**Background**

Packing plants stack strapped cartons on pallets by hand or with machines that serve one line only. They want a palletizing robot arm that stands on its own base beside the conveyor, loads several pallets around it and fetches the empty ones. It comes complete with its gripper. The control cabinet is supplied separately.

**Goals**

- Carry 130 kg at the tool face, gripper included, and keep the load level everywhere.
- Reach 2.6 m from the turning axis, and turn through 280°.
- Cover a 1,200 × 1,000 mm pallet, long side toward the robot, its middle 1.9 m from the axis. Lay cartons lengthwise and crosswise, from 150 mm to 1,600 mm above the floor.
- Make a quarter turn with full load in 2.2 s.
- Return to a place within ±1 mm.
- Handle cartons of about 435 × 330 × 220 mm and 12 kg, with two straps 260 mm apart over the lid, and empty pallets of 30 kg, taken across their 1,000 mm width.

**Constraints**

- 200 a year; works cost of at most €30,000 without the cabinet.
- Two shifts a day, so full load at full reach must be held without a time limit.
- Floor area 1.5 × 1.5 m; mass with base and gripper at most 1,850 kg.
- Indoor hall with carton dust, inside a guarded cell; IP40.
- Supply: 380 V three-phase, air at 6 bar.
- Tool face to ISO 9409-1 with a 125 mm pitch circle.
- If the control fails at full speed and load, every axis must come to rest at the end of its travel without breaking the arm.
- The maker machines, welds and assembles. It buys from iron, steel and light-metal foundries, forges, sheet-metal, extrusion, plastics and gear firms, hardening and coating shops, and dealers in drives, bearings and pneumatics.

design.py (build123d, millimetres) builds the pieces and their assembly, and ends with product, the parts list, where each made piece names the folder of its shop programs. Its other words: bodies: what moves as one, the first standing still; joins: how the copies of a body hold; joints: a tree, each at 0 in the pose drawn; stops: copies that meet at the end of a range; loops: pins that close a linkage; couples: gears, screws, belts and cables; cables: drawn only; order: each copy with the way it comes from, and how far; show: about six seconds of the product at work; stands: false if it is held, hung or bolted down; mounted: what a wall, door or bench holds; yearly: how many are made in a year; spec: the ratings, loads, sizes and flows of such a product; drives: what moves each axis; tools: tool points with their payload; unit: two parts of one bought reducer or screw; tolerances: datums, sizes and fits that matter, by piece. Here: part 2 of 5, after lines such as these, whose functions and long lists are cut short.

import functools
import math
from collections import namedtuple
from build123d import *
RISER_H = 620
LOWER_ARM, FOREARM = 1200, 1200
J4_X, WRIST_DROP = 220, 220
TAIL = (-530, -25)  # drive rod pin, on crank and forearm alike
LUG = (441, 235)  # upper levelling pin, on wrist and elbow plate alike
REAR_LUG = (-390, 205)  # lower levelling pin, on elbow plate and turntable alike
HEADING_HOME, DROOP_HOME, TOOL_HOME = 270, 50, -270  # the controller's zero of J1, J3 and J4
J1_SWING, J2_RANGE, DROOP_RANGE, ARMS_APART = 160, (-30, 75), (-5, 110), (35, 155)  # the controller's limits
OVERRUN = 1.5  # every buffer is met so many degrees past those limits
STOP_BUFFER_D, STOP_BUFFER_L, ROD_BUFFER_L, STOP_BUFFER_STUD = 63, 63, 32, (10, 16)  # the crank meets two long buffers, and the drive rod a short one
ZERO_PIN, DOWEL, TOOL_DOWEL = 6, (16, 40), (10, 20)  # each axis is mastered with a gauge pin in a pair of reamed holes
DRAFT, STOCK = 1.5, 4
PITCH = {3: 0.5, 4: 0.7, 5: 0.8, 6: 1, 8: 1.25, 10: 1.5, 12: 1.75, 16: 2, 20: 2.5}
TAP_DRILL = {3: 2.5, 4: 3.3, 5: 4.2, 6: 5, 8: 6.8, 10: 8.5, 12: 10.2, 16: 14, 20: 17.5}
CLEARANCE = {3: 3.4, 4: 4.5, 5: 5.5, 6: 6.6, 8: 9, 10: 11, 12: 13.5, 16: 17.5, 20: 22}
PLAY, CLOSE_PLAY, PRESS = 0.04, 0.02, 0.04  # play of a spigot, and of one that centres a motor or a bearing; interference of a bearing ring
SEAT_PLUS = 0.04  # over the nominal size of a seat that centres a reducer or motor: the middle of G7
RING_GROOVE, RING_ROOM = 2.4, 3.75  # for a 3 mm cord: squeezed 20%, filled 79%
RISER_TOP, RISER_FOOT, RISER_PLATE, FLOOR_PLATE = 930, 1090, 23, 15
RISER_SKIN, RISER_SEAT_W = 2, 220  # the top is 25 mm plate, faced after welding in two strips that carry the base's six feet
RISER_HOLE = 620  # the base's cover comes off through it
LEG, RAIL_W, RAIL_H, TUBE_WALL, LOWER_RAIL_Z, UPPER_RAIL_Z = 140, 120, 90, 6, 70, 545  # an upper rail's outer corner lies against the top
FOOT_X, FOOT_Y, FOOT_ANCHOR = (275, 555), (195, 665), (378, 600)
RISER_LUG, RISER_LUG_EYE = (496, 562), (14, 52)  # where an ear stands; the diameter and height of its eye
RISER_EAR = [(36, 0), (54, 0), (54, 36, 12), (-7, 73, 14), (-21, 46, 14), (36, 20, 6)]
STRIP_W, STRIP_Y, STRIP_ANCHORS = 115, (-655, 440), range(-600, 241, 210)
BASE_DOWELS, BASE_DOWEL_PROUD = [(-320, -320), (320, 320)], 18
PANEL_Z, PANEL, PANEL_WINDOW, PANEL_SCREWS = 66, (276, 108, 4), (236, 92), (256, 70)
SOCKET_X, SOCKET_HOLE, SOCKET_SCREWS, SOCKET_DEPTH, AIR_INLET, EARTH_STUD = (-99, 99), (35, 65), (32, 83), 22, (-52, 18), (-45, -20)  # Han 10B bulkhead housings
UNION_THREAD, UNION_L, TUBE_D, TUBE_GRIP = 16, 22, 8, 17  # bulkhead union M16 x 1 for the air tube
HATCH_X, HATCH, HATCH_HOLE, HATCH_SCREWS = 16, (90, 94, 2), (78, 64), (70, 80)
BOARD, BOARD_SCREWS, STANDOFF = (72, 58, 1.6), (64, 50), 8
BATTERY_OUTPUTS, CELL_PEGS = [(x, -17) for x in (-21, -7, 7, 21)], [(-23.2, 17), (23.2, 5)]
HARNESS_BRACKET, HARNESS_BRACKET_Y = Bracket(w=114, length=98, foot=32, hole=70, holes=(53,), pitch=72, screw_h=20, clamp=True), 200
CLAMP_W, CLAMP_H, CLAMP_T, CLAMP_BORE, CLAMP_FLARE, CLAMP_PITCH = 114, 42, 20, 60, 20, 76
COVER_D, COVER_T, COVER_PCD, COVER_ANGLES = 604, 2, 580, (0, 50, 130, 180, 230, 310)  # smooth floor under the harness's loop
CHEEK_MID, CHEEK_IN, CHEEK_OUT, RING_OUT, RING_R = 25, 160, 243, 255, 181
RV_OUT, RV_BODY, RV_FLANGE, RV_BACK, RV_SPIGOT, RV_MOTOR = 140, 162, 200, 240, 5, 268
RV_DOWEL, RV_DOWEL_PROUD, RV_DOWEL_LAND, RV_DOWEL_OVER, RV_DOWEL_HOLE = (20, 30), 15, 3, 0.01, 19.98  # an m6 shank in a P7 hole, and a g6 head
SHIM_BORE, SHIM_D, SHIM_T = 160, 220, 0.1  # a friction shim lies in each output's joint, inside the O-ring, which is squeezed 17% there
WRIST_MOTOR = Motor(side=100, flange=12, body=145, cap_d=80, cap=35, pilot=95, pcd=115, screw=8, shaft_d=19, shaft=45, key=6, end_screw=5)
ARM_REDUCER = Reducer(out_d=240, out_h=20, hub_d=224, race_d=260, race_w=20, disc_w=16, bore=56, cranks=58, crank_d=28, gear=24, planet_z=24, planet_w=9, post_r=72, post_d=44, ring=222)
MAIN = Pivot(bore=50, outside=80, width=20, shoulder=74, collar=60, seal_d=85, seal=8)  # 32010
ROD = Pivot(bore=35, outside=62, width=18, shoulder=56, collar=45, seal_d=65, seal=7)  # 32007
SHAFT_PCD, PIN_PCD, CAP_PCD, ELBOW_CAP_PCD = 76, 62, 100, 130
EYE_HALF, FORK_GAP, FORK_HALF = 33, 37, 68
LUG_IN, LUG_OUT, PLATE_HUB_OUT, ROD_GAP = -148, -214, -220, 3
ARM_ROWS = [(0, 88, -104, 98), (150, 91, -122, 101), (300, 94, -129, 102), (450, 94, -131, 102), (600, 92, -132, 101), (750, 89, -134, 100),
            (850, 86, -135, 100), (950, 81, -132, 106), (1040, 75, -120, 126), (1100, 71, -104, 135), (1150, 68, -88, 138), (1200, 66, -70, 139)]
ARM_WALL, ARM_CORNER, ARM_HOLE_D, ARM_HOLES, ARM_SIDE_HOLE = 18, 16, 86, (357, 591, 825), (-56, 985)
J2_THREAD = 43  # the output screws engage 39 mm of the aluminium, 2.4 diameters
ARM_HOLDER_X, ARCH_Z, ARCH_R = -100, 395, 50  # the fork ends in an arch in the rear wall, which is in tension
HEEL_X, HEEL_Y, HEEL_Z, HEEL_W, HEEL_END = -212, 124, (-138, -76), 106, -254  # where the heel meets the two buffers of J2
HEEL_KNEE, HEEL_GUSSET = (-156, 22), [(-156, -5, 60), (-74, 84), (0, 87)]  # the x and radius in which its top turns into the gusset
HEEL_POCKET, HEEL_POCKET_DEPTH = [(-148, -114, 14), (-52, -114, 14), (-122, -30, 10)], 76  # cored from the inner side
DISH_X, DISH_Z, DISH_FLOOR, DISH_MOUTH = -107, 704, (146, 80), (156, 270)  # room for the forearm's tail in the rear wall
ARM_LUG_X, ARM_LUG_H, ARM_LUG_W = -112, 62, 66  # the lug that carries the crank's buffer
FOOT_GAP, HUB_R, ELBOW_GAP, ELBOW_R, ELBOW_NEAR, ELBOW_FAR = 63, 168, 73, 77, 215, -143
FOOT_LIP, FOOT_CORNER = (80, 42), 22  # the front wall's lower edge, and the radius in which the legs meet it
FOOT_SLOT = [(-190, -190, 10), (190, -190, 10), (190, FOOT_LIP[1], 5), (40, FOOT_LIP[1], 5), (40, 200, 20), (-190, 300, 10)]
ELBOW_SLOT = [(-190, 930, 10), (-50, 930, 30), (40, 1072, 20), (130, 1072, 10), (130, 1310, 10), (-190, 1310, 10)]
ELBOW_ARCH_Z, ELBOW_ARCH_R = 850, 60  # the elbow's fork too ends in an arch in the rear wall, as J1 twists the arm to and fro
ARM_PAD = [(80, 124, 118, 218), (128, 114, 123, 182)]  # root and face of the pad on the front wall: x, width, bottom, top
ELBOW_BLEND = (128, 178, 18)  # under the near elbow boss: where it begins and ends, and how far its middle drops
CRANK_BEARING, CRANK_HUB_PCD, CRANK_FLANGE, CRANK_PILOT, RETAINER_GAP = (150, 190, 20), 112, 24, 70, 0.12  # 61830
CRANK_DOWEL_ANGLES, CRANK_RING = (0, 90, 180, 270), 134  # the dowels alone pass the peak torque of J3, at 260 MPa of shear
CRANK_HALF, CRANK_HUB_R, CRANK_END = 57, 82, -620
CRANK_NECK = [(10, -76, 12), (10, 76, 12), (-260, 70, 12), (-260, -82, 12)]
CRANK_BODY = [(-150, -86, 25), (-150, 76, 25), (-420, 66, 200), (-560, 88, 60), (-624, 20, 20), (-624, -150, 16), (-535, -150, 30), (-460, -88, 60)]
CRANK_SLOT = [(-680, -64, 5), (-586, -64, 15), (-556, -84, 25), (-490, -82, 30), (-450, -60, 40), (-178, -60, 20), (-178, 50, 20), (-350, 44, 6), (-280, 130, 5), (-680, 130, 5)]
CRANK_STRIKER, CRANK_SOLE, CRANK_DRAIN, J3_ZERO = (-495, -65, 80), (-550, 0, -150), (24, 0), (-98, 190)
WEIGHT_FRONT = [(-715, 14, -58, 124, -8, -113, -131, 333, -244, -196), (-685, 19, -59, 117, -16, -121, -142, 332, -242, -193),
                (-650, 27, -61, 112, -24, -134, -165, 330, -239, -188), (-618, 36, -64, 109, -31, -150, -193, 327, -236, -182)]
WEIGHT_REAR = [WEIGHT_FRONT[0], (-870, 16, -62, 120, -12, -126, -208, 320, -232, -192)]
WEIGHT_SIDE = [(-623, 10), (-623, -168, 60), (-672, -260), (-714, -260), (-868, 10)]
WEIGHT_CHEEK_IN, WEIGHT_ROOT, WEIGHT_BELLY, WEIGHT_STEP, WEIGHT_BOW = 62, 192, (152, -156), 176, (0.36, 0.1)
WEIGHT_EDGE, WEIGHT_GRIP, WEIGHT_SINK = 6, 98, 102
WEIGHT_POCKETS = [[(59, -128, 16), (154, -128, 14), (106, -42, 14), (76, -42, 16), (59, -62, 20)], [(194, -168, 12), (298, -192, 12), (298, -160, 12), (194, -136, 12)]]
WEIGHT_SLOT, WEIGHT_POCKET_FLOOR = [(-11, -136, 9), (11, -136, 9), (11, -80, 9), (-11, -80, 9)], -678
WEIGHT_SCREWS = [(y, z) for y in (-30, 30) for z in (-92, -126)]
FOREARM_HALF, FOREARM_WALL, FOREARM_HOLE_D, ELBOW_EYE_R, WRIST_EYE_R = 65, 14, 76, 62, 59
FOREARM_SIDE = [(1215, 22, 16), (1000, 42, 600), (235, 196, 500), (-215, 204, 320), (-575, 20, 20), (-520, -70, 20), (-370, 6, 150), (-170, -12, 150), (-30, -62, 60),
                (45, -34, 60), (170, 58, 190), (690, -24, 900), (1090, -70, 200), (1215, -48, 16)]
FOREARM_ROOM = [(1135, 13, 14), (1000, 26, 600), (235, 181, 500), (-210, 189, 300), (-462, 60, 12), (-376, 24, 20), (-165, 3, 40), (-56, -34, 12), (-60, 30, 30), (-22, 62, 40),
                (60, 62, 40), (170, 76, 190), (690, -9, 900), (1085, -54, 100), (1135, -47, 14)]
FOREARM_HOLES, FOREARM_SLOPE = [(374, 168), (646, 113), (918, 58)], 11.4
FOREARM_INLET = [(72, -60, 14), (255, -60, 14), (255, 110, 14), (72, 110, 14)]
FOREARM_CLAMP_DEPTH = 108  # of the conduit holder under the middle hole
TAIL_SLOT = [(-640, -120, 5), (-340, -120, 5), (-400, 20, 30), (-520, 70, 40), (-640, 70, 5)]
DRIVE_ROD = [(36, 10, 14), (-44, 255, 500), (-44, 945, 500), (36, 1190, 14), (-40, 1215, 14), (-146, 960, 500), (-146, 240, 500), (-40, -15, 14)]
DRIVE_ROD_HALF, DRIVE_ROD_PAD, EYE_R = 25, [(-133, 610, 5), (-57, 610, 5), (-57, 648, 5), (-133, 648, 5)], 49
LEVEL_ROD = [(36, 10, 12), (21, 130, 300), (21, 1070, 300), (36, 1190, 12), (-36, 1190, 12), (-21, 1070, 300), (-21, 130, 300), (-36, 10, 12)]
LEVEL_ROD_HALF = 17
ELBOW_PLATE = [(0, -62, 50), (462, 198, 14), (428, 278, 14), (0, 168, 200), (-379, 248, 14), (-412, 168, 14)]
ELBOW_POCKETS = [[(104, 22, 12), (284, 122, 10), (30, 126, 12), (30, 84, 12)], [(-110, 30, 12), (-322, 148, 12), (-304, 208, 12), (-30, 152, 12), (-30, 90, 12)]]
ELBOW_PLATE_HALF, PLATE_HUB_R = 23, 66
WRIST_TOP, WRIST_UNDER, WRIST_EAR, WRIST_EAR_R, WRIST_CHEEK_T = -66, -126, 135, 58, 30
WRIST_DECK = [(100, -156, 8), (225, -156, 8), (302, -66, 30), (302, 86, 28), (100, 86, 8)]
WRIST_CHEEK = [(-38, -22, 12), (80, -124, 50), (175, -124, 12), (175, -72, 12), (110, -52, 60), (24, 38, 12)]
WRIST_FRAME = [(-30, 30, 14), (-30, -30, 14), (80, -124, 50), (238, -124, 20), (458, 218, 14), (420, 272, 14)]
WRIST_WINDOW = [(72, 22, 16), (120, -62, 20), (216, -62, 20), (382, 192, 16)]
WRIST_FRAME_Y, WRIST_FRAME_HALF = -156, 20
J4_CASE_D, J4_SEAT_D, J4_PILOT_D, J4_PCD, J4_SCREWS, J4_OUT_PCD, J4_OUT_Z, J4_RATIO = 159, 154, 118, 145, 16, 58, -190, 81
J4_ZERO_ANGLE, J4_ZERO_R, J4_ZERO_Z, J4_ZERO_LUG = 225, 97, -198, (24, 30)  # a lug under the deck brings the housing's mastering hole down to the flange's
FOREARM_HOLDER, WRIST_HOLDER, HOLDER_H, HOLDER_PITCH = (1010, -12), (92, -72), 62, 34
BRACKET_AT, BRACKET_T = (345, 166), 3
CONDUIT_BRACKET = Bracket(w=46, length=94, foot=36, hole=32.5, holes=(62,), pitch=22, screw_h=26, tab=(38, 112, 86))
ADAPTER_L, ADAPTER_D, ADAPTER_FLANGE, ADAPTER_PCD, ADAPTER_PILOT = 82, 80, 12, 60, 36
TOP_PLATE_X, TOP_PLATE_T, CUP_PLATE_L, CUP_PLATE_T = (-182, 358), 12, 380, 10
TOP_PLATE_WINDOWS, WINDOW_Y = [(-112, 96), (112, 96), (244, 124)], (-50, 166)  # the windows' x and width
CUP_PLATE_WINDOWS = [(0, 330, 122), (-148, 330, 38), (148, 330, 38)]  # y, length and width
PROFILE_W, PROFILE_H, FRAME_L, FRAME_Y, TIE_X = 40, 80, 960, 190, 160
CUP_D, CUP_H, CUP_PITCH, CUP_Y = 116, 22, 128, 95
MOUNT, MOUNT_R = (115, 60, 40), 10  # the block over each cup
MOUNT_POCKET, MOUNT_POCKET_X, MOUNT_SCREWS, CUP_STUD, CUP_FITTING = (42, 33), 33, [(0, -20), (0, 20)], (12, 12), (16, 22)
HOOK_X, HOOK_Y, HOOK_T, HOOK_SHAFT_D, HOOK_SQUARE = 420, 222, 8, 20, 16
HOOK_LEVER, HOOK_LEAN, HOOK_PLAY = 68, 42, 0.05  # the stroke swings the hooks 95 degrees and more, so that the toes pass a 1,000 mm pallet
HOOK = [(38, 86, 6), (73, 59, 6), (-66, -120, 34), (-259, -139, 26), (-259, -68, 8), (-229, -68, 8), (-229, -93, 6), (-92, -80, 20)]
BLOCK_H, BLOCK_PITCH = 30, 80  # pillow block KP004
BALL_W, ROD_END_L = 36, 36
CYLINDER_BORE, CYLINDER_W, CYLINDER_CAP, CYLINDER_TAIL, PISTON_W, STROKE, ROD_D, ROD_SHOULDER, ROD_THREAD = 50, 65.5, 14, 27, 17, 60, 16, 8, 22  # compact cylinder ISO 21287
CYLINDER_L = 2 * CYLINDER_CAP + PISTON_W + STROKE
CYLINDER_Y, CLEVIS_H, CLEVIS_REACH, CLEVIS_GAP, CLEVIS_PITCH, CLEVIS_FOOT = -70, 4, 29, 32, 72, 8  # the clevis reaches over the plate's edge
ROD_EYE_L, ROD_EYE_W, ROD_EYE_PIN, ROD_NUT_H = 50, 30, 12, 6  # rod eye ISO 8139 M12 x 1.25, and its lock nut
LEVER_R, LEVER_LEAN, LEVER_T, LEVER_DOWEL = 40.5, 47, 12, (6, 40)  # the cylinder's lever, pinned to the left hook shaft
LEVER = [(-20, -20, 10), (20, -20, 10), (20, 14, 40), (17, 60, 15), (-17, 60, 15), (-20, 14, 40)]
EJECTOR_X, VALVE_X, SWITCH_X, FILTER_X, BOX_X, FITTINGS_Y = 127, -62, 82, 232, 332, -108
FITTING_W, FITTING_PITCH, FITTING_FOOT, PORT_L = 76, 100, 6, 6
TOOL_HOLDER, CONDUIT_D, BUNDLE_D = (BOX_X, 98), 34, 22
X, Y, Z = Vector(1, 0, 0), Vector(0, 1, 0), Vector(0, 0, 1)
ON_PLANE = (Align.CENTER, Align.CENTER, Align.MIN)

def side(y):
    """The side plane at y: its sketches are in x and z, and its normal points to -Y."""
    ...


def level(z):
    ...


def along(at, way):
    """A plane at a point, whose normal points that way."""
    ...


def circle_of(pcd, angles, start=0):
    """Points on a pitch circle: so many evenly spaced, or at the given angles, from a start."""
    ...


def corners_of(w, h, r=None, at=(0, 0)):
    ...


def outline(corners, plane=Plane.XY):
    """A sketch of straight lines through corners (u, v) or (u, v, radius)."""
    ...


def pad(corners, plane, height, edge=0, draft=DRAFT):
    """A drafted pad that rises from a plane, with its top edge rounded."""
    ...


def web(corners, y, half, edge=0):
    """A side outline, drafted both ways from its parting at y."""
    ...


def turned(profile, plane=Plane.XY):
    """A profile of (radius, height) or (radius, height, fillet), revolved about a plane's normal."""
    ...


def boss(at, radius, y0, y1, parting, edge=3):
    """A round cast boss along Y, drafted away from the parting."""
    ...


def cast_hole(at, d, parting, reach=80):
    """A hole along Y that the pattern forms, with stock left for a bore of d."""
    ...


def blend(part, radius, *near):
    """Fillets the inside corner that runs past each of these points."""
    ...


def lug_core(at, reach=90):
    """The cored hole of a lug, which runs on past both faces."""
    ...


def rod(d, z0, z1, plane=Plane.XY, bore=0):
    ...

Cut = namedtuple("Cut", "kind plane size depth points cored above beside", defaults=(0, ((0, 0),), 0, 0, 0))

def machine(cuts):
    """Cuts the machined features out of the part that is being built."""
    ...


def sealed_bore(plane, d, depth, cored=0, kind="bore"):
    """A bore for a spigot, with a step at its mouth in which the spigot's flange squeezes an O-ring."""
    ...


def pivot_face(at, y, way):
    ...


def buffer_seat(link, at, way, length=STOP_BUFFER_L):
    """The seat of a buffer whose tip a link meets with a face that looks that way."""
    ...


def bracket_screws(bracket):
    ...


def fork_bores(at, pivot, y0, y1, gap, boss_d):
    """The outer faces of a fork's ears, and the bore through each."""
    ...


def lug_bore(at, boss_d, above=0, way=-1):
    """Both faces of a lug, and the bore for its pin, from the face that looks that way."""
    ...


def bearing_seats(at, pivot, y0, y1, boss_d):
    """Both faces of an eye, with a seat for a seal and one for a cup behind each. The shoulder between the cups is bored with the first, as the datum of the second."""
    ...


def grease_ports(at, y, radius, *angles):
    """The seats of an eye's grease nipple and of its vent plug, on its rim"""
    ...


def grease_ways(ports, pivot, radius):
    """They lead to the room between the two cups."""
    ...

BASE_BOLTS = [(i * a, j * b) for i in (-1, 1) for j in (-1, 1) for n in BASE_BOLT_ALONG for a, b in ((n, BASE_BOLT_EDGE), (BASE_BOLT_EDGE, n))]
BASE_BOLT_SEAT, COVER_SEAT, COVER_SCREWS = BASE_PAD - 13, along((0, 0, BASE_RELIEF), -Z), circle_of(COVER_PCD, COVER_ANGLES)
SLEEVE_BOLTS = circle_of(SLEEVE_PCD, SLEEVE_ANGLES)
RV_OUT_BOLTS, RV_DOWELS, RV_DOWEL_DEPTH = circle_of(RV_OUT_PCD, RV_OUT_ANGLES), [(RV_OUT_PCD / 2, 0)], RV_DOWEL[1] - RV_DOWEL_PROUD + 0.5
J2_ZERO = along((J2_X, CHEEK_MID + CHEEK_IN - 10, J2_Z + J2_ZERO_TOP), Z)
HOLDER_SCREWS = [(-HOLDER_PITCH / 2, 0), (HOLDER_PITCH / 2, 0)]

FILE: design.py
def arm_loft(wall=0):
    """The lower arm's trunk, or with a wall the room inside it. The flanks are drafted from x = 0."""
    slope, radius = math.tan(math.radians(DRAFT)), ARM_CORNER - wall / 3
    with BuildPart() as part:
        loft([outline([(front - wall, wall - half + front * slope, radius), (front - wall, half - wall - front * slope, radius), (0, half - wall),
                       (rear + wall, half - wall + rear * slope, radius), (rear + wall, wall - half - rear * slope, radius), (0, wall - half)], level(z))
              for z, front, rear, half in (ARM_ROWS[1:-1] if wall else ARM_ROWS)])
        if wall:
            fillet(part.faces().sort_by(Axis.Z)[0].edges(), radius - 2)
    return part.part


HUB_NEAR, HUB_FAR = CHEEK_MID + CHEEK_IN - 4, CHEEK_MID - CHEEK_IN + 4
ELBOW = (0, LOWER_ARM)
ELBOW_SEAT = 140  # under the elbow shaft's head
CRANK_HUB_FACE = CHEEK_MID - RV_OUT
CRANK_BEARING_Y = CRANK_HUB_FACE + CRANK_FLANGE + 2
ARM_HOLDER_SEAT = Plane((ARM_HOLDER_X, 0, ARM_HOLES[1]), x_dir=Z, z_dir=X)
# The crank meets the first buffer as the arms close, and the drive rod's upper eye the second as they open.
ARM_STOP_SEATS = [buffer_seat(Rot(0, 90 - ARMS_APART[0] + OVERRUN, 0), CRANK_STRIKER, Z), along((DISH_X, 0, DISH_Z), -X)]
J2_DRAIN, J2_OUTPUT = pivot_face((0, 0), 142, -1), pivot_face((0, 0), CHEEK_MID + RV_OUT - SHIM_T, 1)
LOWER_ARM_CUTS = [
    Cut("tap", ARM_HOLDER_SEAT, 6, 13, HOLDER_SCREWS), *(Cut("tap", seat, 10, 22) for seat in ARM_STOP_SEATS),
    Cut("ream", along((0, J2_ZERO.origin.Y, HUB_R), Z), ZERO_PIN, 12), Cut("ream", pivot_face(J3_ZERO, -104, -1), ZERO_PIN, 30),
    Cut("face", pivot_face((0, 0), HUB_NEAR, 1), 2 * HUB_R + 4, cored=228),
    Cut("seat", pivot_face((0, 0), HUB_NEAR, 1), ARM_REDUCER.out_d + SEAT_PLUS, HUB_NEAR - CHEEK_MID - RV_OUT + SHIM_T),
    Cut("tap", J2_OUTPUT, 16, J2_THREAD, RV_OUT_BOLTS),
    Cut("ream", J2_OUTPUT, RV_DOWEL_HOLE, RV_DOWEL_DEPTH, RV_DOWELS),
    Cut("tap", J2_OUTPUT, 10, 27),  # grease outlet, beyond the reducer
    Cut("face", pivot_face(ELBOW, ELBOW_NEAR, 1), 2 * ELBOW_R + 4, cored=96),
    Cut("bore", pivot_face(ELBOW, ELBOW_NEAR, 1), 108, ELBOW_NEAR - ELBOW_SEAT, cored=MAIN.collar - 2 * STOCK),
    Cut("ear", pivot_face(ELBOW, ELBOW_SEAT, 1), MAIN.collar, ELBOW_SEAT - ELBOW_GAP + 1.5, cored=MAIN.collar - 2 * STOCK),
    Cut("tap", pivot_face(ELBOW, ELBOW_SEAT, 1), 6, 18, circle_of(SHAFT_PCD, 4)),
    Cut("tap", pivot_face(ELBOW, ELBOW_NEAR, 1), 6, 15, circle_of(ELBOW_CAP_PCD, 4)),
    Cut("pocket", pivot_face(ARM_SIDE_HOLE, 122, 1), 28, 44),
    Cut("face", pivot_face((0, 0), HUB_FAR, -1), 2 * HUB_R + 4, cored=228),
    Cut("pocket", pivot_face((0, 0), HUB_FAR, -1), ARM_REDUCER.out_d + 6, CRANK_BEARING_Y - HUB_FAR, cored=168),
    Cut("bore", pivot_face((0, 0), CRANK_BEARING_Y, -1), CRANK_BEARING[1] + RETAINER_GAP, CRANK_BEARING[2] + 1, cored=168),
    Cut("pocket", pivot_face((0, 0), CRANK_BEARING_Y, -1), CRANK_BEARING[1] - 10, 1 - FOOT_GAP - CRANK_BEARING_Y, cored=168),
    *fork_bores(ELBOW, MAIN, ELBOW_FAR, ELBOW_SEAT, ELBOW_GAP, 2 * ELBOW_R)[2:],
]


def arm_dish(wall=0):
    with BuildPart() as part:
        loft([outline(corners_of(w + 2 * wall, h + wall, 16, (0, DISH_Z)), Plane.YZ.offset(x)) for (w, h), x in ((DISH_MOUTH, DISH_X - 32 + wall * 0.8), (DISH_FLOOR, DISH_X + wall))], ruled=True)
    return part.part


def arm_pad():
    with BuildPart() as part:
        loft([outline(corners_of(w, top - bottom, 12, (0, (top + bottom) / 2)), Plane.YZ.offset(x)) for x, w, bottom, top in ARM_PAD], ruled=True)
        fillet(part.faces().sort_by(Axis.X)[-1].edges(), 7)
    return part.part


def elbow_blend():
    root, end, drop = ELBOW_BLEND
    with BuildPart() as part:
        for y, sunk in ((root, drop), (end, 0)):
            with BuildSketch(Plane((0, y, LOWER_ARM - sunk), x_dir=Z, z_dir=Y)):
                Ellipse(ELBOW_R - 2 + sunk / 2, ELBOW_R - 3 - sunk / 2)
        loft(ruled=True)
    return part.part


def arm_lug():
    seat = ARM_STOP_SEATS[0]
    with BuildPart() as part:
        add(pad(corners_of(ARM_LUG_W, 124, 6, (seat.origin.Y, seat.origin.Z - 20)), Plane.YZ.offset(ARM_LUG_X), -ARM_LUG_H, 4))
        split(bisect_by=seat, keep=Keep.BOTTOM)
    return part.part


def arm_heel():
    """As wide as the near leg, with a gusset that leads its top into the hub."""
    slope, (under, top), (knee, radius) = math.tan(math.radians(DRAFT)), HEEL_Z, HEEL_KNEE

    def drafted(x, z, way):
        return x, z + way * (x - HEEL_X) * slope
    with BuildPart() as part:
        extrude(outline([drafted(0, under, -1), (*drafted(HEEL_END, under, -1), 5), (*drafted(HEEL_END, top, 1), 5), (*drafted(knee, top, 1), radius), *HEEL_GUSSET], side(HEEL_Y)), HEEL_W, both=True)
        add(pad(corners_of(HEEL_W - 2 * HEEL_X * slope, 2 * HUB_R, at=(HEEL_Y, 0)), Plane.YZ, HEEL_END - 1), mode=Mode.INTERSECT)
        fillet([edge for edge in part.edges() if abs(edge.center().Y - HEEL_Y) > 1 and edge.center().X < HEEL_GUSSET[1][0]], 3)
    return part.part


@functools.cache
def lower_arm_outside():
    with BuildPart() as part:
        add(arm_loft())
        add(turned([(0, HUB_FAR - STOCK), (HUB_R, HUB_FAR - STOCK), (HUB_R, HUB_FAR + 16, 10), (138, -FOOT_GAP + 2), (112, FOOT_GAP - 2), (122, 112, 60), (HUB_R, HUB_NEAR - 14, 10),
                    (HUB_R, HUB_NEAR + STOCK), (0, HUB_NEAR + STOCK)], Plane((0, 0, 0), x_dir=-Z, z_dir=Y)))
        add(turned([(0, ELBOW_FAR - STOCK), (ELBOW_R, ELBOW_FAR - STOCK), (ELBOW_R, ELBOW_NEAR + STOCK), (0, ELBOW_NEAR + STOCK)], Plane((0, 0, LOWER_ARM), x_dir=Z, z_dir=Y)))
        add(arm_pad())
        blend(part, 8, (-55, 101, 107), (-55, -100, 150), (90, 0, 119))
        blend(part, 4, (67, 0, 1163))
        add([arm_heel(), arm_lug(), elbow_blend()])
        add(arm_dish(), mode=Mode.SUBTRACT)
    return part.part


def lower_arm_holes():
    """The cored holes, which run on past the wall: the reducer's seat, the crank's way through the far leg, the elbow bore, and three in the front."""
    return [rod(ARM_REDUCER.out_d - 2 * STOCK, CHEEK_MID + RV_OUT + STOCK, HUB_NEAR + 50, along((0, 0, 0), Y)),
            turned([(0, HUB_FAR - 50), (116, HUB_FAR - 50), (116, CRANK_BEARING_Y - STOCK), (86, CRANK_BEARING_Y - STOCK), (86, 0), (84, 100, 20), (72, J2_DRAIN.origin.Y, 12), (0, J2_DRAIN.origin.Y)], along((0, 0, 0), Y)),
            turned([(0, ELBOW_FAR - 50), (MAIN.collar / 2 - STOCK, ELBOW_FAR - 50), (MAIN.collar / 2 - STOCK, ELBOW_SEAT + STOCK), (49, ELBOW_SEAT + STOCK), (49, ELBOW_NEAR + 50),
                    (0, ELBOW_NEAR + 50)], along((0, 0, LOWER_ARM), Y)),
            *[turned([(0, 0), (ARM_HOLE_D / 2 + 3, 0), (ARM_HOLE_D / 2 - 2, 150), (0, 150)], along((0, 0, z), X)) for z in ARM_HOLES]]


@functools.cache
def lower_arm_room():
    with BuildPart() as part:
        add(arm_loft(ARM_WALL))
        add(pad(corners_of(60, 34, 8), ARM_HOLDER_SEAT.offset(-20), 20), mode=Mode.SUBTRACT)
        add(arm_dish(ARM_WALL), mode=Mode.SUBTRACT)
        extrude(outline([(-FOOT_GAP, 200), (FOOT_GAP, 200), (FOOT_GAP, ARCH_Z, ARCH_R), (-FOOT_GAP, ARCH_Z, ARCH_R)], Plane.YZ.offset(-190)), 110)
        extrude(outline(FOOT_SLOT, side(0)), FOOT_GAP, both=True)
        extrude(outline([(20, -FOOT_GAP), (FOOT_LIP[0], -FOOT_GAP, FOOT_CORNER), (FOOT_LIP[0], FOOT_GAP, FOOT_CORNER), (20, FOOT_GAP)], level(FOOT_LIP[1])), 130, dir=(-0.07, 0, 1))
        extrude(outline(ELBOW_SLOT, side(0)), ELBOW_GAP, both=True)
        extrude(outline([(-ELBOW_GAP, ELBOW_ARCH_Z, ELBOW_ARCH_R), (ELBOW_GAP, ELBOW_ARCH_Z, ELBOW_ARCH_R), (ELBOW_GAP, LOWER_ARM), (-ELBOW_GAP, LOWER_ARM)], Plane.YZ.offset(-190)), 110)
        add([pad(HEEL_POCKET, side(FOOT_GAP - 1), -HEEL_POCKET_DEPTH, 6), *lower_arm_holes()])
    return part.part


@functools.cache
def lower_arm_casting():
    with BuildPart() as part:
        add(lower_arm_outside())
        add(lower_arm_room(), mode=Mode.SUBTRACT)
    return part.part


def make_lower_arm():
    with BuildPart() as part:
        add(lower_arm_casting())
        machine(LOWER_ARM_CUTS)
    return part.part


WRIST = (FOREARM, 0)
FOREARM_HOLDER_SEAT = pivot_face(FOREARM_HOLDER, FOREARM_HALF - 2, 1)
FOREARM_CLAMP_SEAT = Plane(Pos(FOREARM_HOLES[1][0], 0, FOREARM_HOLES[1][1]) * Rot(0, FOREARM_SLOPE, 0)).offset(-FOREARM_CLAMP_DEPTH)
FORK_CUTS = [*fork_bores(TAIL, ROD, -FORK_HALF, FORK_HALF, FORK_GAP, 128), Cut("tap", pivot_face(TAIL, FORK_HALF, 1), 6, 15, circle_of(PIN_PCD, 4))]
ELBOW_PORTS, WRIST_PORTS = grease_ports((0, 0), 0, ELBOW_EYE_R, -45, -100), grease_ports(WRIST, 0, WRIST_EYE_R, -40, 80)
FOREARM_CUTS = [
    *bearing_seats((0, 0), MAIN, -FORK_HALF, FORK_HALF, 124), *bearing_seats(WRIST, MAIN, -FORK_HALF, FORK_HALF, 124), *FORK_CUTS,
    *grease_ways(ELBOW_PORTS, MAIN, ELBOW_EYE_R), *grease_ways(WRIST_PORTS, MAIN, WRIST_EYE_R),
    Cut("face", FOREARM_HOLDER_SEAT, 58, above=3), Cut("tap", FOREARM_HOLDER_SEAT, 6, 15, HOLDER_SCREWS), Cut("tap", FOREARM_CLAMP_SEAT, 6, 12, HOLDER_SCREWS),
]


@functools.cache
def forearm_outside():
    with BuildPart() as part:
        add(web(FOREARM_SIDE, 0, FOREARM_HALF, 11))
        add([boss(at, radius, -FORK_HALF - STOCK, FORK_HALF + STOCK, 0) for at, radius in (((0, 0), ELBOW_EYE_R), (WRIST, WRIST_EYE_R), (TAIL, 64))])
        blend(part, 3, (-24, FOREARM_HALF, 55), (-481, FOREARM_HALF, 14), (1145, -FOREARM_HALF, -17))
        add([cast_hole((0, 0), MAIN.shoulder, 0), cast_hole(WRIST, MAIN.shoulder, 0), cast_hole(TAIL, ROD.collar, 0)], mode=Mode.SUBTRACT)
    return part.part


def forearm_holes():
    """The cored holes, which run on past the wall: three on top, and the harness's way in from below."""
    return [*[rod(FOREARM_HOLE_D, -35, 60, along((x, 0, z), Z.rotate(Axis.Y, FOREARM_SLOPE))) for x, z in FOREARM_HOLES], *web(FOREARM_INLET, 0, 42, 12)]

@functools.cache
def forearm_room():
    with BuildPart() as part:
        add(web(FOREARM_ROOM, 0, FOREARM_HALF - FOREARM_WALL, 8))
        add(pad(corners_of(60, 34, 8), FOREARM_CLAMP_SEAT.offset(-14), 14), mode=Mode.SUBTRACT)
        add(forearm_holes())
    return part.part


@functools.cache
def forearm_casting():
    with BuildPart() as part:
        add(forearm_outside())
        add(forearm_room(), mode=Mode.SUBTRACT)
        add(web(TAIL_SLOT, 0, FORK_GAP), mode=Mode.SUBTRACT)
    return part.part


def make_forearm():
    with BuildPart() as part:
        add(forearm_casting())
        machine(FOREARM_CUTS)
    return part.part


CRANK_SEAT, WEIGHT_SEAT = pivot_face((0, 0), -CRANK_HALF, -1), along((CRANK_END, 0, 0), -X)
WEIGHT_TAPS = [(y, -z) for y, z in WEIGHT_SCREWS]
CRANK_DOWELS, CRANK_BOLTS = circle_of(CRANK_HUB_PCD, CRANK_DOWEL_ANGLES), circle_of(CRANK_HUB_PCD, [dowel + a for dowel in CRANK_DOWEL_ANGLES for a in (30, 60)])
J3_DRAIN = pivot_face(CRANK_DRAIN, 8, 1)
CRANK_CUTS = [
    Cut("face", CRANK_SEAT, 2 * CRANK_HUB_R + 4), Cut("bore", CRANK_SEAT, CRANK_PILOT, 9), Cut("groove", CRANK_SEAT, CRANK_RING, RING_GROOVE),
    Cut("tap", CRANK_SEAT, 16, 28, CRANK_BOLTS), Cut("ream", CRANK_SEAT, DOWEL[0], DOWEL[1] / 2 + 2, CRANK_DOWELS), *FORK_CUTS,
    Cut("tap", J3_DRAIN, 10, 16), Cut("drill", J3_DRAIN, 8, CRANK_HALF + 2),  # grease outlet, through the hub
    Cut("ream", Plane(Rot(0, -DROOP_HOME, 0) * pivot_face(J3_ZERO, -CRANK_HALF, -1).location), ZERO_PIN, 12),
    Cut("face", WEIGHT_SEAT, (140, 200), 0, [(0, 62)]), Cut("tap", WEIGHT_SEAT, 16, 26, WEIGHT_TAPS),
]


@functools.cache
def crank_outside():
    with BuildPart() as part:
        add(web(CRANK_BODY, 0, CRANK_HALF, 10))
        add([pad(CRANK_NECK, side(0), CRANK_HALF - 6, 8), pad(CRANK_NECK, side(0), -5, 3)])
        add(boss((0, 0), CRANK_HUB_R, -CRANK_HALF - STOCK, 8, 0))
        add(boss(TAIL, 52, -FORK_HALF - STOCK, FORK_HALF + STOCK, 0))
        blend(part, 6, *((TAIL[0] - 51, way * CRANK_HALF, TAIL[1]) for way in (1, -1)))
        x, y, top = CRANK_STRIKER
        add(pad(corners_of(STOP_BUFFER_D + 24, 40, 8, (x, top - 20 - y * math.tan(math.radians(DRAFT)))), side(0), STOP_BUFFER_D / 2 + 3 - y, 3))
        add(cast_hole(TAIL, ROD.collar, 0), mode=Mode.SUBTRACT)
    return part.part


@functools.cache
def crank_casting():
    with BuildPart() as part:
        add(crank_outside())
        add(web(CRANK_SLOT, 0, FORK_GAP), mode=Mode.SUBTRACT)
    return part.part


def make_crank():
    with BuildPart() as part:
        add(crank_casting())
        machine(CRANK_CUTS)
    return part.part


WEIGHT_CUTS = [
    Cut("face", along((CRANK_END, 0, 0), X), 160, 0, [(0, -105)]),
    Cut("sink", WEIGHT_SEAT.offset(WEIGHT_GRIP + WEIGHT_SINK), 28, WEIGHT_SINK, WEIGHT_TAPS), Cut("drill", along((CRANK_END, 0, 0), X), CLEARANCE[16], WEIGHT_GRIP + 1, WEIGHT_SCREWS),
]


def weight_section(x, trough, floor, cheek, top, root_top, tip_top, reach, tip_under, root_under):
    lean, span, (belly_y, belly_z) = abs(x - WEIGHT_FRONT[0][0]) * math.tan(math.radians(DRAFT)), reach - WEIGHT_ROOT, WEIGHT_BELLY
    half = [(trough, floor, 20), (WEIGHT_CHEEK_IN + lean, top, 20), (cheek, top, 20), (WEIGHT_ROOT - lean, root_top, 24),
            (reach - 0.45 * span, root_top + WEIGHT_BOW[0] * (tip_top - root_top), 2 * span), (reach, tip_top, 10), (reach, tip_under, 10),
            (reach - 0.45 * span, root_under + WEIGHT_BOW[1] * (tip_under - root_under), span), (WEIGHT_STEP + lean, root_under, 16), (belly_y + lean, belly_z + lean, 20)]
    return outline(half + [(-y, z, r) for y, z, r in reversed(half)], Plane.YZ.offset(x))


@functools.cache
def counterweight_outside():
    with BuildPart() as part:
        for rows in (WEIGHT_FRONT, WEIGHT_REAR):
            loft([weight_section(*row) for row in rows], clean=False)
        extrude(outline(WEIGHT_SIDE, side(0)), 400, both=True, mode=Mode.INTERSECT, clean=False)
        ends = [face for face in part.faces() if face.geom_type != GeomType.BSPLINE and abs(face.normal_at().X) > 0.5]
        fillet([edge for edge in part.edges() if sum(edge in face.edges() for face in ends) == 1], WEIGHT_EDGE)
        add(pad(corners_of(2 * CRANK_HALF + 6, 72, 10, (0, -107)), Plane.YZ.offset(CRANK_END - 12), 12 + STOCK))  # seat
    return part.part


WEIGHT_CORES = [WEIGHT_SLOT, *([(hand * y, z, r) for y, z, r in pocket] for pocket in WEIGHT_POCKETS for hand in (1, -1))]


def counterweight_pockets():
    back = WEIGHT_REAR[-1][0]
    return [pad(corners, Plane.YZ.offset(back), WEIGHT_POCKET_FLOOR - back, 5, draft=1) for corners in WEIGHT_CORES]


def make_counterweight():
    with BuildPart() as part:
        add(counterweight_outside())
        add(counterweight_pockets(), mode=Mode.SUBTRACT)
        machine(WEIGHT_CUTS)
    return part.part


ROD_EYES = [(0, 0), (0, LOWER_ARM)]
ROD_PORTS = [grease_ports(at, 0, EYE_R, angle, angle + 180) for at, angle in zip(ROD_EYES, (10, -10))]
DRIVE_ROD_PORTS = [ROD_PORTS[0], ROD_PORTS[1][::-1]]  # the upper eye meets its buffer with the sunk vent plug, and has its nipple behind
ROD_CUTS = [cut for at, ports in zip(ROD_EYES, ROD_PORTS) for cut in (*bearing_seats(at, ROD, -EYE_HALF, EYE_HALF, 2 * EYE_R), *grease_ways(ports, ROD, EYE_R))]


def rod_casting(corners, half, *pads):
    with BuildPart() as part:
        add(web(corners, 0, half, 10))
        for raised in pads:
            add(web(raised, 0, half + 3, 2))
        add([boss(at, EYE_R, -EYE_HALF - STOCK, EYE_HALF + STOCK, 0) for at in ROD_EYES])
        blend(part, 0.8 * (EYE_HALF - half), (-10, -half, EYE_R - 3), (-10, -half, LOWER_ARM - EYE_R + 3))
        add([cast_hole(at, ROD.shoulder, 0) for at in ROD_EYES], mode=Mode.SUBTRACT)
    return part.part


def make_drive_rod():
    with BuildPart() as part:
        add(rod_casting(DRIVE_ROD, DRIVE_ROD_HALF, DRIVE_ROD_PAD))
        machine(ROD_CUTS)
    return part.part


def make_levelling_rod():
    with BuildPart() as part:
        add(rod_casting(LEVEL_ROD, LEVEL_ROD_HALF))
        machine(ROD_CUTS)
    return part.part


PLATE_MID = (LUG_IN + LUG_OUT) / 2
PLATE_EYES = [LUG, REAR_LUG]
PLATE_HUB_MID = (LUG_IN + PLATE_HUB_OUT) / 2
PLATE_PORTS = grease_ports((0, 0), PLATE_HUB_MID, PLATE_HUB_R, -135, -45)
ELBOW_PLATE_CUTS = [*bearing_seats((0, 0), MAIN, PLATE_HUB_OUT, LUG_IN, 2 * PLATE_HUB_R), *(cut for eye in PLATE_EYES for cut in lug_bore(eye, 2 * EYE_R + 4, way=1)),
                    Cut("tap", pivot_face((0, 0), PLATE_HUB_OUT, -1), 6, 15, circle_of(CAP_PCD, 4)), *grease_ways(PLATE_PORTS, MAIN, PLATE_HUB_R)]


@functools.cache
def elbow_plate_casting():
    with BuildPart() as part:
        add(web(ELBOW_PLATE, PLATE_MID, ELBOW_PLATE_HALF, 8))
        for pocket in ELBOW_POCKETS:
            for way in (1, -1):
                add(pad(pocket, side(PLATE_MID + way * (ELBOW_PLATE_HALF + 1)), way * 15, 6, 6), mode=Mode.SUBTRACT)
        add(boss((0, 0), PLATE_HUB_R, PLATE_HUB_OUT - STOCK, LUG_IN + STOCK, PLATE_MID))
        add([boss(eye, EYE_R + 2, LUG_OUT - STOCK, LUG_IN + STOCK, PLATE_MID) for eye in PLATE_EYES])
        blend(part, 8, (-9, PLATE_MID - ELBOW_PLATE_HALF, 65), (394, PLATE_MID + ELBOW_PLATE_HALF, 218), (-349, PLATE_MID + ELBOW_PLATE_HALF, 175))
        add([cast_hole((0, 0), MAIN.shoulder, PLATE_MID), *(cast_hole(eye, ROD.bore, PLATE_MID) for eye in PLATE_EYES)], mode=Mode.SUBTRACT)
    return part.part


def make_elbow_plate():
    with BuildPart() as part:
        add(elbow_plate_casting())
        machine(ELBOW_PLATE_CUTS)
    return part.part


WRIST_FAR = WRIST_FRAME_Y - WRIST_FRAME_HALF - 3
J4_MOTOR_SEAT, J4_CASE_SEAT = along((J4_X, 0, WRIST_TOP), Z), along((J4_X, 0, WRIST_UNDER), -Z)
WRIST_HOLDER_SEAT = pivot_face(WRIST_HOLDER, ELBOW_GAP + WRIST_CHEEK_T - 2, 1)
BRACKET_SEAT = pivot_face((BRACKET_AT[0], BRACKET_AT[1] + CONDUIT_BRACKET.screw_h), WRIST_FRAME_Y + WRIST_FRAME_HALF - 2, 1)
BRACKET_SCREWS = bracket_screws(CONDUIT_BRACKET)
J4_GREASE = along((J4_X, 84, WRIST_UNDER + 32), Y)
J4_LUG_ROOT = Plane(Pos(J4_X, 0, WRIST_UNDER + 2) * Rot(0, 0, J4_ZERO_ANGLE) * Pos(J4_ZERO_R, 0, 0))
J4_LUG_HOLE = Plane(J4_LUG_ROOT.location * along((J4_ZERO_LUG[0] / 2, 0, J4_ZERO_Z - J4_LUG_ROOT.origin.Z), X).location)
J4_CASE_BOLTS = circle_of(J4_PCD, J4_SCREWS, 180 / J4_SCREWS)
WRIST_CUTS = [
    *fork_bores((0, 0), MAIN, WRIST_FAR, WRIST_EAR, ELBOW_GAP - 1, 2 * WRIST_EAR_R)[:3],
    Cut("ear", pivot_face((0, 0), WRIST_FAR, -1), MAIN.collar, 58, cored=MAIN.collar - 2 * STOCK),
    Cut("tap", pivot_face((0, 0), WRIST_EAR, 1), 6, 18, circle_of(SHAFT_PCD, 4)),
    Cut("tap", pivot_face((0, 0), WRIST_FAR, -1), 6, 15, circle_of(CAP_PCD, 4)),
    *lug_bore(LUG, 2 * EYE_R + 16, above=14),
    Cut("face", WRIST_HOLDER_SEAT, 58, above=3), Cut("tap", WRIST_HOLDER_SEAT, 6, 15, HOLDER_SCREWS),
    Cut("face", BRACKET_SEAT, 72, above=3), Cut("tap", BRACKET_SEAT, 6, 15, BRACKET_SCREWS),
    Cut("face", J4_GREASE, 42, 0, [(0, 10)]), Cut("tap", J4_GREASE, 10, 14), Cut("drill", J4_GREASE, 6, 66), Cut("ream", J4_LUG_HOLE, ZERO_PIN, J4_ZERO_LUG[0] + 2),
    Cut("face", J4_MOTOR_SEAT, 144),
    Cut("bore", J4_MOTOR_SEAT, WRIST_MOTOR.pilot, 6),
    Cut("bore", J4_MOTOR_SEAT.offset(-6), 47, 10),
    Cut("tap", J4_MOTOR_SEAT, WRIST_MOTOR.screw, 20, circle_of(WRIST_MOTOR.pcd, 4, 45)),
    Cut("face", J4_CASE_SEAT, J4_CASE_D + 3, beside=WRIST_UNDER - J4_ZERO_Z + 10),
    *sealed_bore(J4_CASE_SEAT, J4_PILOT_D + SEAT_PLUS, 15),
    Cut("datum", J4_CASE_SEAT, 40, 46),
    Cut("tap", J4_CASE_SEAT, 6, 16, J4_CASE_BOLTS),
]


def wrist_holes():
    """The cored holes, which run on past the wall: through the lug, the seats of J4 and both ears."""
    cored, relief = MAIN.collar / 2 - STOCK, MAIN.collar / 2 + 3
    return [lug_core(LUG), turned([(0, -80), (16, -80), (16, STOCK - 15), (J4_PILOT_D / 2 - STOCK, STOCK - 15), (J4_PILOT_D / 2 - STOCK, 24), (0, 24)], J4_CASE_SEAT),
            turned([(0, WRIST_FAR - 40), (cored, WRIST_FAR - 40), (cored, WRIST_FAR + 50), (relief, WRIST_FAR + 56), (relief, 0), (cored, 10), (cored, WRIST_EAR + 40), (0, WRIST_EAR + 40)],
                   along((0, 0, 0), Y))]


@functools.cache
def wrist_casting():
    with BuildPart() as part:
        add(web(WRIST_FRAME, WRIST_FRAME_Y, WRIST_FRAME_HALF))
        add([pad(WRIST_WINDOW, side(WRIST_FRAME_Y), way * (WRIST_FRAME_HALF + 1), draft=-2) for way in (1, -1)], mode=Mode.SUBTRACT)
        fillet(part.faces().filter_by(Plane.XZ).edges(), 7)
        add([pad(WRIST_DECK, level((WRIST_TOP + WRIST_UNDER) / 2), way * ((WRIST_TOP - WRIST_UNDER) / 2 - 1), 4) for way in (1, -1)])
        add([rod(138, -8, STOCK, J4_MOTOR_SEAT), rod(J4_SEAT_D, -8, STOCK, J4_CASE_SEAT)])
        add(pad(WRIST_CHEEK, side(ELBOW_GAP), -WRIST_CHEEK_T, 8))
        add(boss((0, 0), WRIST_EAR_R, ELBOW_GAP - 1, WRIST_EAR + STOCK, ELBOW_GAP - 1))
        add(boss((0, 0), WRIST_EAR_R, WRIST_FAR - STOCK, -ELBOW_GAP + 1, WRIST_FRAME_Y))
        add(boss(LUG, EYE_R, LUG_OUT - STOCK, WRIST_FRAME_Y + WRIST_FRAME_HALF + 1, WRIST_FRAME_Y))
        blend(part, 6, (399, WRIST_FRAME_Y - WRIST_FRAME_HALF, 211), (42, ELBOW_GAP + WRIST_CHEEK_T, -38))
        add(pad(corners_of(*J4_ZERO_LUG, 7), J4_LUG_ROOT, J4_ZERO_Z - 10 - J4_LUG_ROOT.origin.Z, 3))
        blend(part, 4, J4_LUG_ROOT.from_local_coords((J4_ZERO_LUG[0] / 2, 0, -1)))
        add(wrist_holes(), mode=Mode.SUBTRACT)
    return part.part


def make_wrist_housing():
    with BuildPart() as part:
        add(wrist_casting())
        machine(WRIST_CUTS)
    return part.part


# ---------------------------------------------------------------- Riser

LEG_FOOT = Vector((RISER_FOOT - LEG) / 2, (LEG - RISER_FOOT) / 2, FLOOR_PLATE)  # of the front right leg
LEG_HEAD = Vector((RISER_TOP - LEG) / 2 - 2, (LEG - RISER_TOP) / 2 + 2, RISER_H - RISER_PLATE)
LEG_WAY = (LEG_HEAD - LEG_FOOT).normalized()
LEG_FRAME = Plane(LEG_FOOT, x_dir=Vector(1, 1, 0).normalized().rotate(Axis((0, 0, 0), LEG_WAY), -45), z_dir=LEG_WAY)
LEG_ENDS = [level(FLOOR_PLATE), level(RISER_H - RISER_PLATE)]
LEG_FLANK = Plane(LEG_FOOT - LEG_FRAME.x_dir * LEG / 2, z_dir=LEG_FRAME.x_dir)
RAIL_ENDS = [Plane((-LEG_FLANK.origin.X, LEG_FLANK.origin.Y, LEG_FLANK.origin.Z), z_dir=(LEG_FLANK.z_dir.X, -LEG_FLANK.z_dir.Y, -LEG_FLANK.z_dir.Z)), LEG_FLANK]
LEG_CUTS = [Cut("drill", along((-66 + LEG / 4, -LEG / 2, 225), -Y), 12, TUBE_WALL + 2)]  # vent
RAIL_CUTS = [Cut("drill", along((0, -RAIL_H / 2, 0), -Y), 8, TUBE_WALL + 2)]  # vent
RISER_SEATS = [(0, way * (RISER_TOP - RISER_SEAT_W + 2) / 2) for way in (-1, 1)]
RISER_TOP_CUTS = [Cut("face", level(RISER_PLATE), (RISER_TOP + 2, RISER_SEAT_W), 0, RISER_SEATS), Cut("tap", level(RISER_PLATE), 20, RISER_PLATE + 5, BASE_BOLTS),
                  Cut("ream", level(RISER_PLATE), DOWEL[0], RISER_PLATE + 3, BASE_DOWELS)]


def rail_frame(z):
    """The front rail at that height: it leans with the legs."""
    centre = LEG_FOOT + LEG_WAY * ((z - LEG_FOOT.Z) / LEG_WAY.Z)
    return Plane((0, centre.Y - (LEG - RAIL_W) / 2 + 2, z), x_dir=(0, LEG_WAY.Z, -LEG_WAY.Y), z_dir=X)


def saw_cuts(frame, ends):
    return [Plane(frame.location.inverse() * end.location) for end in ends]


def box_tube(w, h, ends, cuts):
    with BuildPart() as part:
        with BuildSketch():
            RectangleRounded(w, h, TUBE_WALL + 2)
            RectangleRounded(w - 2 * TUBE_WALL, h - 2 * TUBE_WALL, 2, mode=Mode.SUBTRACT)
        extrude(amount=RISER_FOOT, both=True)
        split(bisect_by=ends[0], keep=Keep.TOP)
        split(bisect_by=ends[1], keep=Keep.BOTTOM)
        machine(cuts)
    return part.part


def make_riser_leg():
    return box_tube(LEG, LEG, saw_cuts(LEG_FRAME, LEG_ENDS), LEG_CUTS)


def make_upper_rail():
    return box_tube(RAIL_W, RAIL_H, saw_cuts(rail_frame(UPPER_RAIL_Z), RAIL_ENDS), RAIL_CUTS)


def make_lower_rail():
    return box_tube(RAIL_W, RAIL_H, saw_cuts(rail_frame(LOWER_RAIL_Z), RAIL_ENDS), RAIL_CUTS)


# ---------------------------------------------------------------- Cut from plate

# A flat blank: its outline or diameter, round holes as (d, points), windows as outlines, and what is machined afterwards.
Flat = namedtuple("Flat", "thickness corners holes windows cuts", defaults=((), (), ()))


def flat_piece(flat):
    with BuildPart() as part:
        with BuildSketch():
            add(outline(flat.corners)) if isinstance(flat.corners, list) else Circle(flat.corners / 2)
            for d, points in flat.holes:
                with Locations(*points):
                    Circle(d / 2, mode=Mode.SUBTRACT)
            for window in flat.windows:
                add(outline(window), mode=Mode.SUBTRACT)
        extrude(amount=flat.thickness)
        machine(flat.cuts)
    return part.part


def tapped_through(thickness, size, points):
    return Cut("tap", level(thickness), size, thickness + 2 * PITCH[size] + 0.5, points)


FOOT_SIZE = (FOOT_X[1] - FOOT_X[0], FOOT_Y[1] - FOOT_Y[0])
FOOT_MID = (sum(FOOT_X) / 2, sum(FOOT_Y) / 2)
RISER_TOP_FLAT = Flat(RISER_PLATE + RISER_SKIN, corners_of(RISER_TOP, RISER_TOP, 12), [(RISER_HOLE, [(0, 0)])], cuts=RISER_TOP_CUTS)
RISER_FOOT_FLAT = Flat(FLOOR_PLATE, corners_of(*FOOT_SIZE, 4, FOOT_MID), [(22, [FOOT_ANCHOR])])
FLOOR_STRIP_FLAT = Flat(FLOOR_PLATE, corners_of(STRIP_W, STRIP_Y[1] - STRIP_Y[0], 4, (0, sum(STRIP_Y) / 2)), [(22, [(0, y) for y in STRIP_ANCHORS])])
RISER_LUG_FLAT = Flat(HOOK_T, RISER_EAR, [(RISER_LUG_EYE[0], [(0, RISER_LUG_EYE[1])])])

SOCKET_TAPS = [p for x in SOCKET_X for p in corners_of(*SOCKET_SCREWS, at=(x, 0))]
HATCH_TAPS = corners_of(*HATCH_SCREWS, at=(HATCH_X, 0))
PANEL_FLAT = Flat(PANEL[2], corners_of(*PANEL[:2], 8), [(CLEARANCE[6], corners_of(*PANEL_SCREWS)), (UNION_THREAD + 0.5, [AIR_INLET])],
                  [*(corners_of(*SOCKET_HOLE, 2, (x, 0)) for x in SOCKET_X), corners_of(*HATCH_HOLE, 3, (HATCH_X, 0))],
                  [tapped_through(PANEL[2], 4, SOCKET_TAPS + HATCH_TAPS), tapped_through(PANEL[2], 6, [EARTH_STUD])])
HATCH_FLAT = Flat(HATCH[2], corners_of(*HATCH[:2], 5), [(CLEARANCE[4], corners_of(*HATCH_SCREWS))], cuts=[Cut("drill", level(HATCH[2]), 4.2, HATCH[2] + 1, corners_of(*BOARD_SCREWS))])
COVER_FLAT = Flat(COVER_T, COVER_D, [(CLEARANCE[6], COVER_SCREWS)])
CLAMP_MOUTH, CLAMP_APEX = CLAMP_BORE / 2 / math.cos(math.radians(CLAMP_FLARE)), CLAMP_BORE / 2 / math.sin(math.radians(CLAMP_FLARE))
CLAMP_SCREW = along((CLAMP_PITCH / 2, CLAMP_H, CLAMP_T / 2), Y)
CLAMP_FLAT = Flat(CLAMP_T, [(CLAMP_MOUTH, 0, 1), (CLAMP_W / 2, 0, 1), (CLAMP_W / 2, CLAMP_H, 10), (-CLAMP_W / 2, CLAMP_H, 10), (-CLAMP_W / 2, 0, 1), (-CLAMP_MOUTH, 0, 1), (0, CLAMP_APEX, CLAMP_BORE / 2)],
                  cuts=[Cut("drill", level(CLAMP_T), CLEARANCE[6], CLAMP_T + 1, SLEEVE_BOLTS[:2]), Cut("drill", CLAMP_SCREW, CLEARANCE[6], CLAMP_H + 1),
                        Cut("tap", along((-CLAMP_PITCH / 2, 0, CLAMP_T / 2), -Y), 6, 21)])

PLATE_Z = -ADAPTER_L
RAIL_TOP = PLATE_Z - TOP_PLATE_T
RAIL_UNDER, HOOK_Z = RAIL_TOP - PROFILE_H, RAIL_TOP + BLOCK_H
HOOK_HOLE = (HOOK_LEVER * math.sin(math.radians(HOOK_LEAN)), HOOK_LEVER * math.cos(math.radians(HOOK_LEAN)))
ROD_OUT = CYLINDER_TAIL + CYLINDER_L + ROD_SHOULDER + STROKE  # from the clevis pin to the rod's shoulder, run out
ROD_REACH = ROD_OUT + ROD_NUT_H + ROD_EYE_L
LEVER_PIN = (-HOOK_X - LEVER_R * math.sin(math.radians(LEVER_LEAN)), HOOK_Z + LEVER_R * math.cos(math.radians(LEVER_LEAN)))
CYLINDER_RISE = math.degrees(math.asin((LEVER_PIN[1] - PLATE_Z - CLEVIS_H) / ROD_REACH))
CYLINDER_X = LEVER_PIN[0] + ROD_REACH * math.cos(math.radians(CYLINDER_RISE))
LEVER_Y, TIE_ROD_Y = CYLINDER_Y + (ROD_EYE_W + LEVER_T) / 2, -HOOK_Y - HOOK_T - BALL_W / 2
TIE_SCREWS = corners_of(2 * TIE_X, 2 * FRAME_Y)
BLOCK_SCREWS = [(x + dx, y) for x, y in corners_of(2 * HOOK_X, 2 * FRAME_Y) for dx in (-BLOCK_PITCH / 2, BLOCK_PITCH / 2)]
CUPS = [(k * CUP_PITCH, y) for y in (-CUP_Y, CUP_Y) for k in (-1, 0, 1)]
MOUNT_BOLTS = [(x + dx, y + dy) for x, y in CUPS for dx, dy in MOUNT_SCREWS]
CLEVIS_EARS = [(CLEVIS_REACH, way * CLEVIS_PITCH / 2) for way in (-1, 1)]
CLEVIS_SCREWS = [(CYLINDER_X + x, CYLINDER_Y + y) for x, y in CLEVIS_EARS]
FITTING_EARS = [(0, -FITTING_PITCH / 2), (0, FITTING_PITCH / 2)]
FITTING_SCREWS = [(x, FITTINGS_Y + y) for x in (-EJECTOR_X, VALVE_X, SWITCH_X, EJECTOR_X, FILTER_X, BOX_X) for _, y in FITTING_EARS]
TOOL_HOLDER_SEAT = Plane((*TOOL_HOLDER, PLATE_Z), x_dir=Y, z_dir=Z)
ADAPTER_BOLTS, ADAPTER_DOWELS = circle_of(ADAPTER_PCD, 6), circle_of(ADAPTER_PCD, 2, 90)
FRAME_HALF = FRAME_Y + PROFILE_W / 2
TOP_PLATE_FLAT = Flat(TOP_PLATE_T, corners_of(TOP_PLATE_X[1] - TOP_PLATE_X[0], 2 * FRAME_HALF, 12, (sum(TOP_PLATE_X) / 2, 0)), [(ADAPTER_PILOT - 4, [(0, 0)])],
                      [corners_of(w, WINDOW_Y[1] - WINDOW_Y[0], 15, (x, sum(WINDOW_Y) / 2)) for x, w in TOP_PLATE_WINDOWS],
                      [Cut("bore", level(TOP_PLATE_T), ADAPTER_PILOT, TOP_PLATE_T + 0.5, cored=ADAPTER_PILOT - 5),
                       Cut("drill", level(TOP_PLATE_T), CLEARANCE[8], TOP_PLATE_T + 0.5, TIE_SCREWS + ADAPTER_BOLTS), Cut("ream", level(TOP_PLATE_T), TOOL_DOWEL[0] + CLOSE_PLAY, TOP_PLATE_T + 3, ADAPTER_DOWELS),
                       tapped_through(TOP_PLATE_T, 5, FITTING_SCREWS), tapped_through(TOP_PLATE_T, 6, CLEVIS_SCREWS + [(TOOL_HOLDER[0], TOOL_HOLDER[1] + y) for y, _ in HOLDER_SCREWS])])

CUP_PLATE_FLAT = Flat(CUP_PLATE_T, corners_of(CUP_PLATE_L, 2 * FRAME_HALF, 12), (), [corners_of(length, w, 15, (0, y)) for y, length, w in CUP_PLATE_WINDOWS],
                      [Cut("drill", level(CUP_PLATE_T), d, CUP_PLATE_T + 1, points) for d, points in ((CLEARANCE[8], TIE_SCREWS), (CLEARANCE[6], MOUNT_BOLTS), (CUP_FITTING[0] + 0.4, CUPS))])
LEVER_CROSS = along((LEVER_DOWEL[1] / 2, 0, LEVER_T / 2), X)
LEVER_FLAT = Flat(LEVER_T, LEVER, cuts=[Cut("ream", level(LEVER_T), HOOK_SHAFT_D, LEVER_T + 3), Cut("drill", level(LEVER_T), ROD_EYE_PIN + 0.2, LEVER_T + 1, [(0, LEVER_R)]),
                                        Cut("ream", LEVER_CROSS, LEVER_DOWEL[0], LEVER_DOWEL[1] + 3)])
HOOK_FLAT = Flat(HOOK_T, HOOK, [(10.2, [HOOK_HOLE, (-HOOK_HOLE[0], -HOOK_HOLE[1])])], [corners_of(HOOK_SQUARE + 0.2, HOOK_SQUARE + 0.2, 1)])


def make_riser_top():
    return flat_piece(RISER_TOP_FLAT)


def make_riser_foot():
    return flat_piece(RISER_FOOT_FLAT)


def make_floor_strip():
    return flat_piece(FLOOR_STRIP_FLAT)


def make_riser_lug():
    return flat_piece(RISER_LUG_FLAT)


def make_connector_panel():
    return flat_piece(PANEL_FLAT)


def make_battery_hatch():
    return flat_piece(HATCH_FLAT)


def make_base_cover():
    return flat_piece(COVER_FLAT)


def make_harness_clamp():  # one half
    return flat_piece(CLAMP_FLAT)


def make_battery_board():
    with BuildPart() as part:
        Box(*BOARD, align=ON_PLANE)
        with GridLocations(*BOARD_SCREWS, 2, 2):
            Hole(1.6)
        with Locations(*CELL_PEGS):
            Hole(1.3)
    return part.part


def make_gripper_plate():
    return flat_piece(TOP_PLATE_FLAT)


def make_cup_plate():
    return flat_piece(CUP_PLATE_FLAT)


def make_hook():
    return flat_piece(HOOK_FLAT)


def make_hook_lever():
    return flat_piece(LEVER_FLAT)


MOUNT_UNDER = along((0, 0, -MOUNT[2]), -Z)
MOUNT_CUTS = [Cut("pocket", level(0), *MOUNT_POCKET, [(-MOUNT_POCKET_X, 0), (MOUNT_POCKET_X, 0)]), Cut("tap", level(0), 6, 13, MOUNT_SCREWS),
              Cut("tap", level(0), CUP_STUD[0], CUP_STUD[1] + 3), Cut("drill", level(0), TAP_DRILL[CUP_STUD[0]], MOUNT[2] + 0.5), Cut("tap", MOUNT_UNDER, CUP_STUD[0], CUP_STUD[1] + 3)]


def make_cup_mount():
    """The cup screws into its underside and the tube's fitting into its top; the vacuum passes through it."""
    with BuildPart() as part:
        Box(*MOUNT, align=(Align.CENTER, Align.CENTER, Align.MAX))
        fillet(part.edges().filter_by(Axis.Y).group_by(Axis.Z)[0], MOUNT_R)
        machine(MOUNT_CUTS)
    return part.part


def clamp_bolts(bracket):
    return [(x, bracket.holes[0] + y) for x, y in SLEEVE_BOLTS if bracket.clamp]


def tab_of(bracket, run):
    """The place on a bracket's tab, so far up its underside."""
    return Pos(0, bracket.length, 0) * Rot(bracket.tab[0], 0, 0) * Pos(0, run, 0)


def bent_piece(bracket):
    end, holes = [(bracket.length, 0), (bracket.length, BRACKET_T)], [Pos(0, y, 0) for y in bracket.holes]
    if bracket.tab:
        angle, length, hole = bracket.tab
        tip = [tuple((tab_of(bracket, length) * Pos(0, 0, z)).position)[1:] for z in (0, BRACKET_T)]
        end = [(bracket.length, 0, 2 * BRACKET_T), *tip, (bracket.length - BRACKET_T * math.tan(math.radians(angle / 2)), BRACKET_T, BRACKET_T)]
        holes.append(tab_of(bracket, hole))
    with BuildPart() as part:
        extrude(outline([(0, 0, 2 * BRACKET_T), *end, (BRACKET_T, BRACKET_T, BRACKET_T), (BRACKET_T, bracket.foot), (0, bracket.foot)], Plane.YZ), bracket.w / 2, both=True)
        with Locations(*holes):
            Hole(bracket.hole / 2, 2 * BRACKET_T)
        with Locations(*[Plane.XZ * Pos(x, bracket.screw_h) for x, _ in bracket_screws(bracket)], *clamp_bolts(bracket)):
            Hole(CLEARANCE[6] / 2, 2 * BRACKET_T)
    return part.part


def make_conduit_bracket():
    return bent_piece(CONDUIT_BRACKET)


def make_harness_bracket():
    return bent_piece(HARNESS_BRACKET)
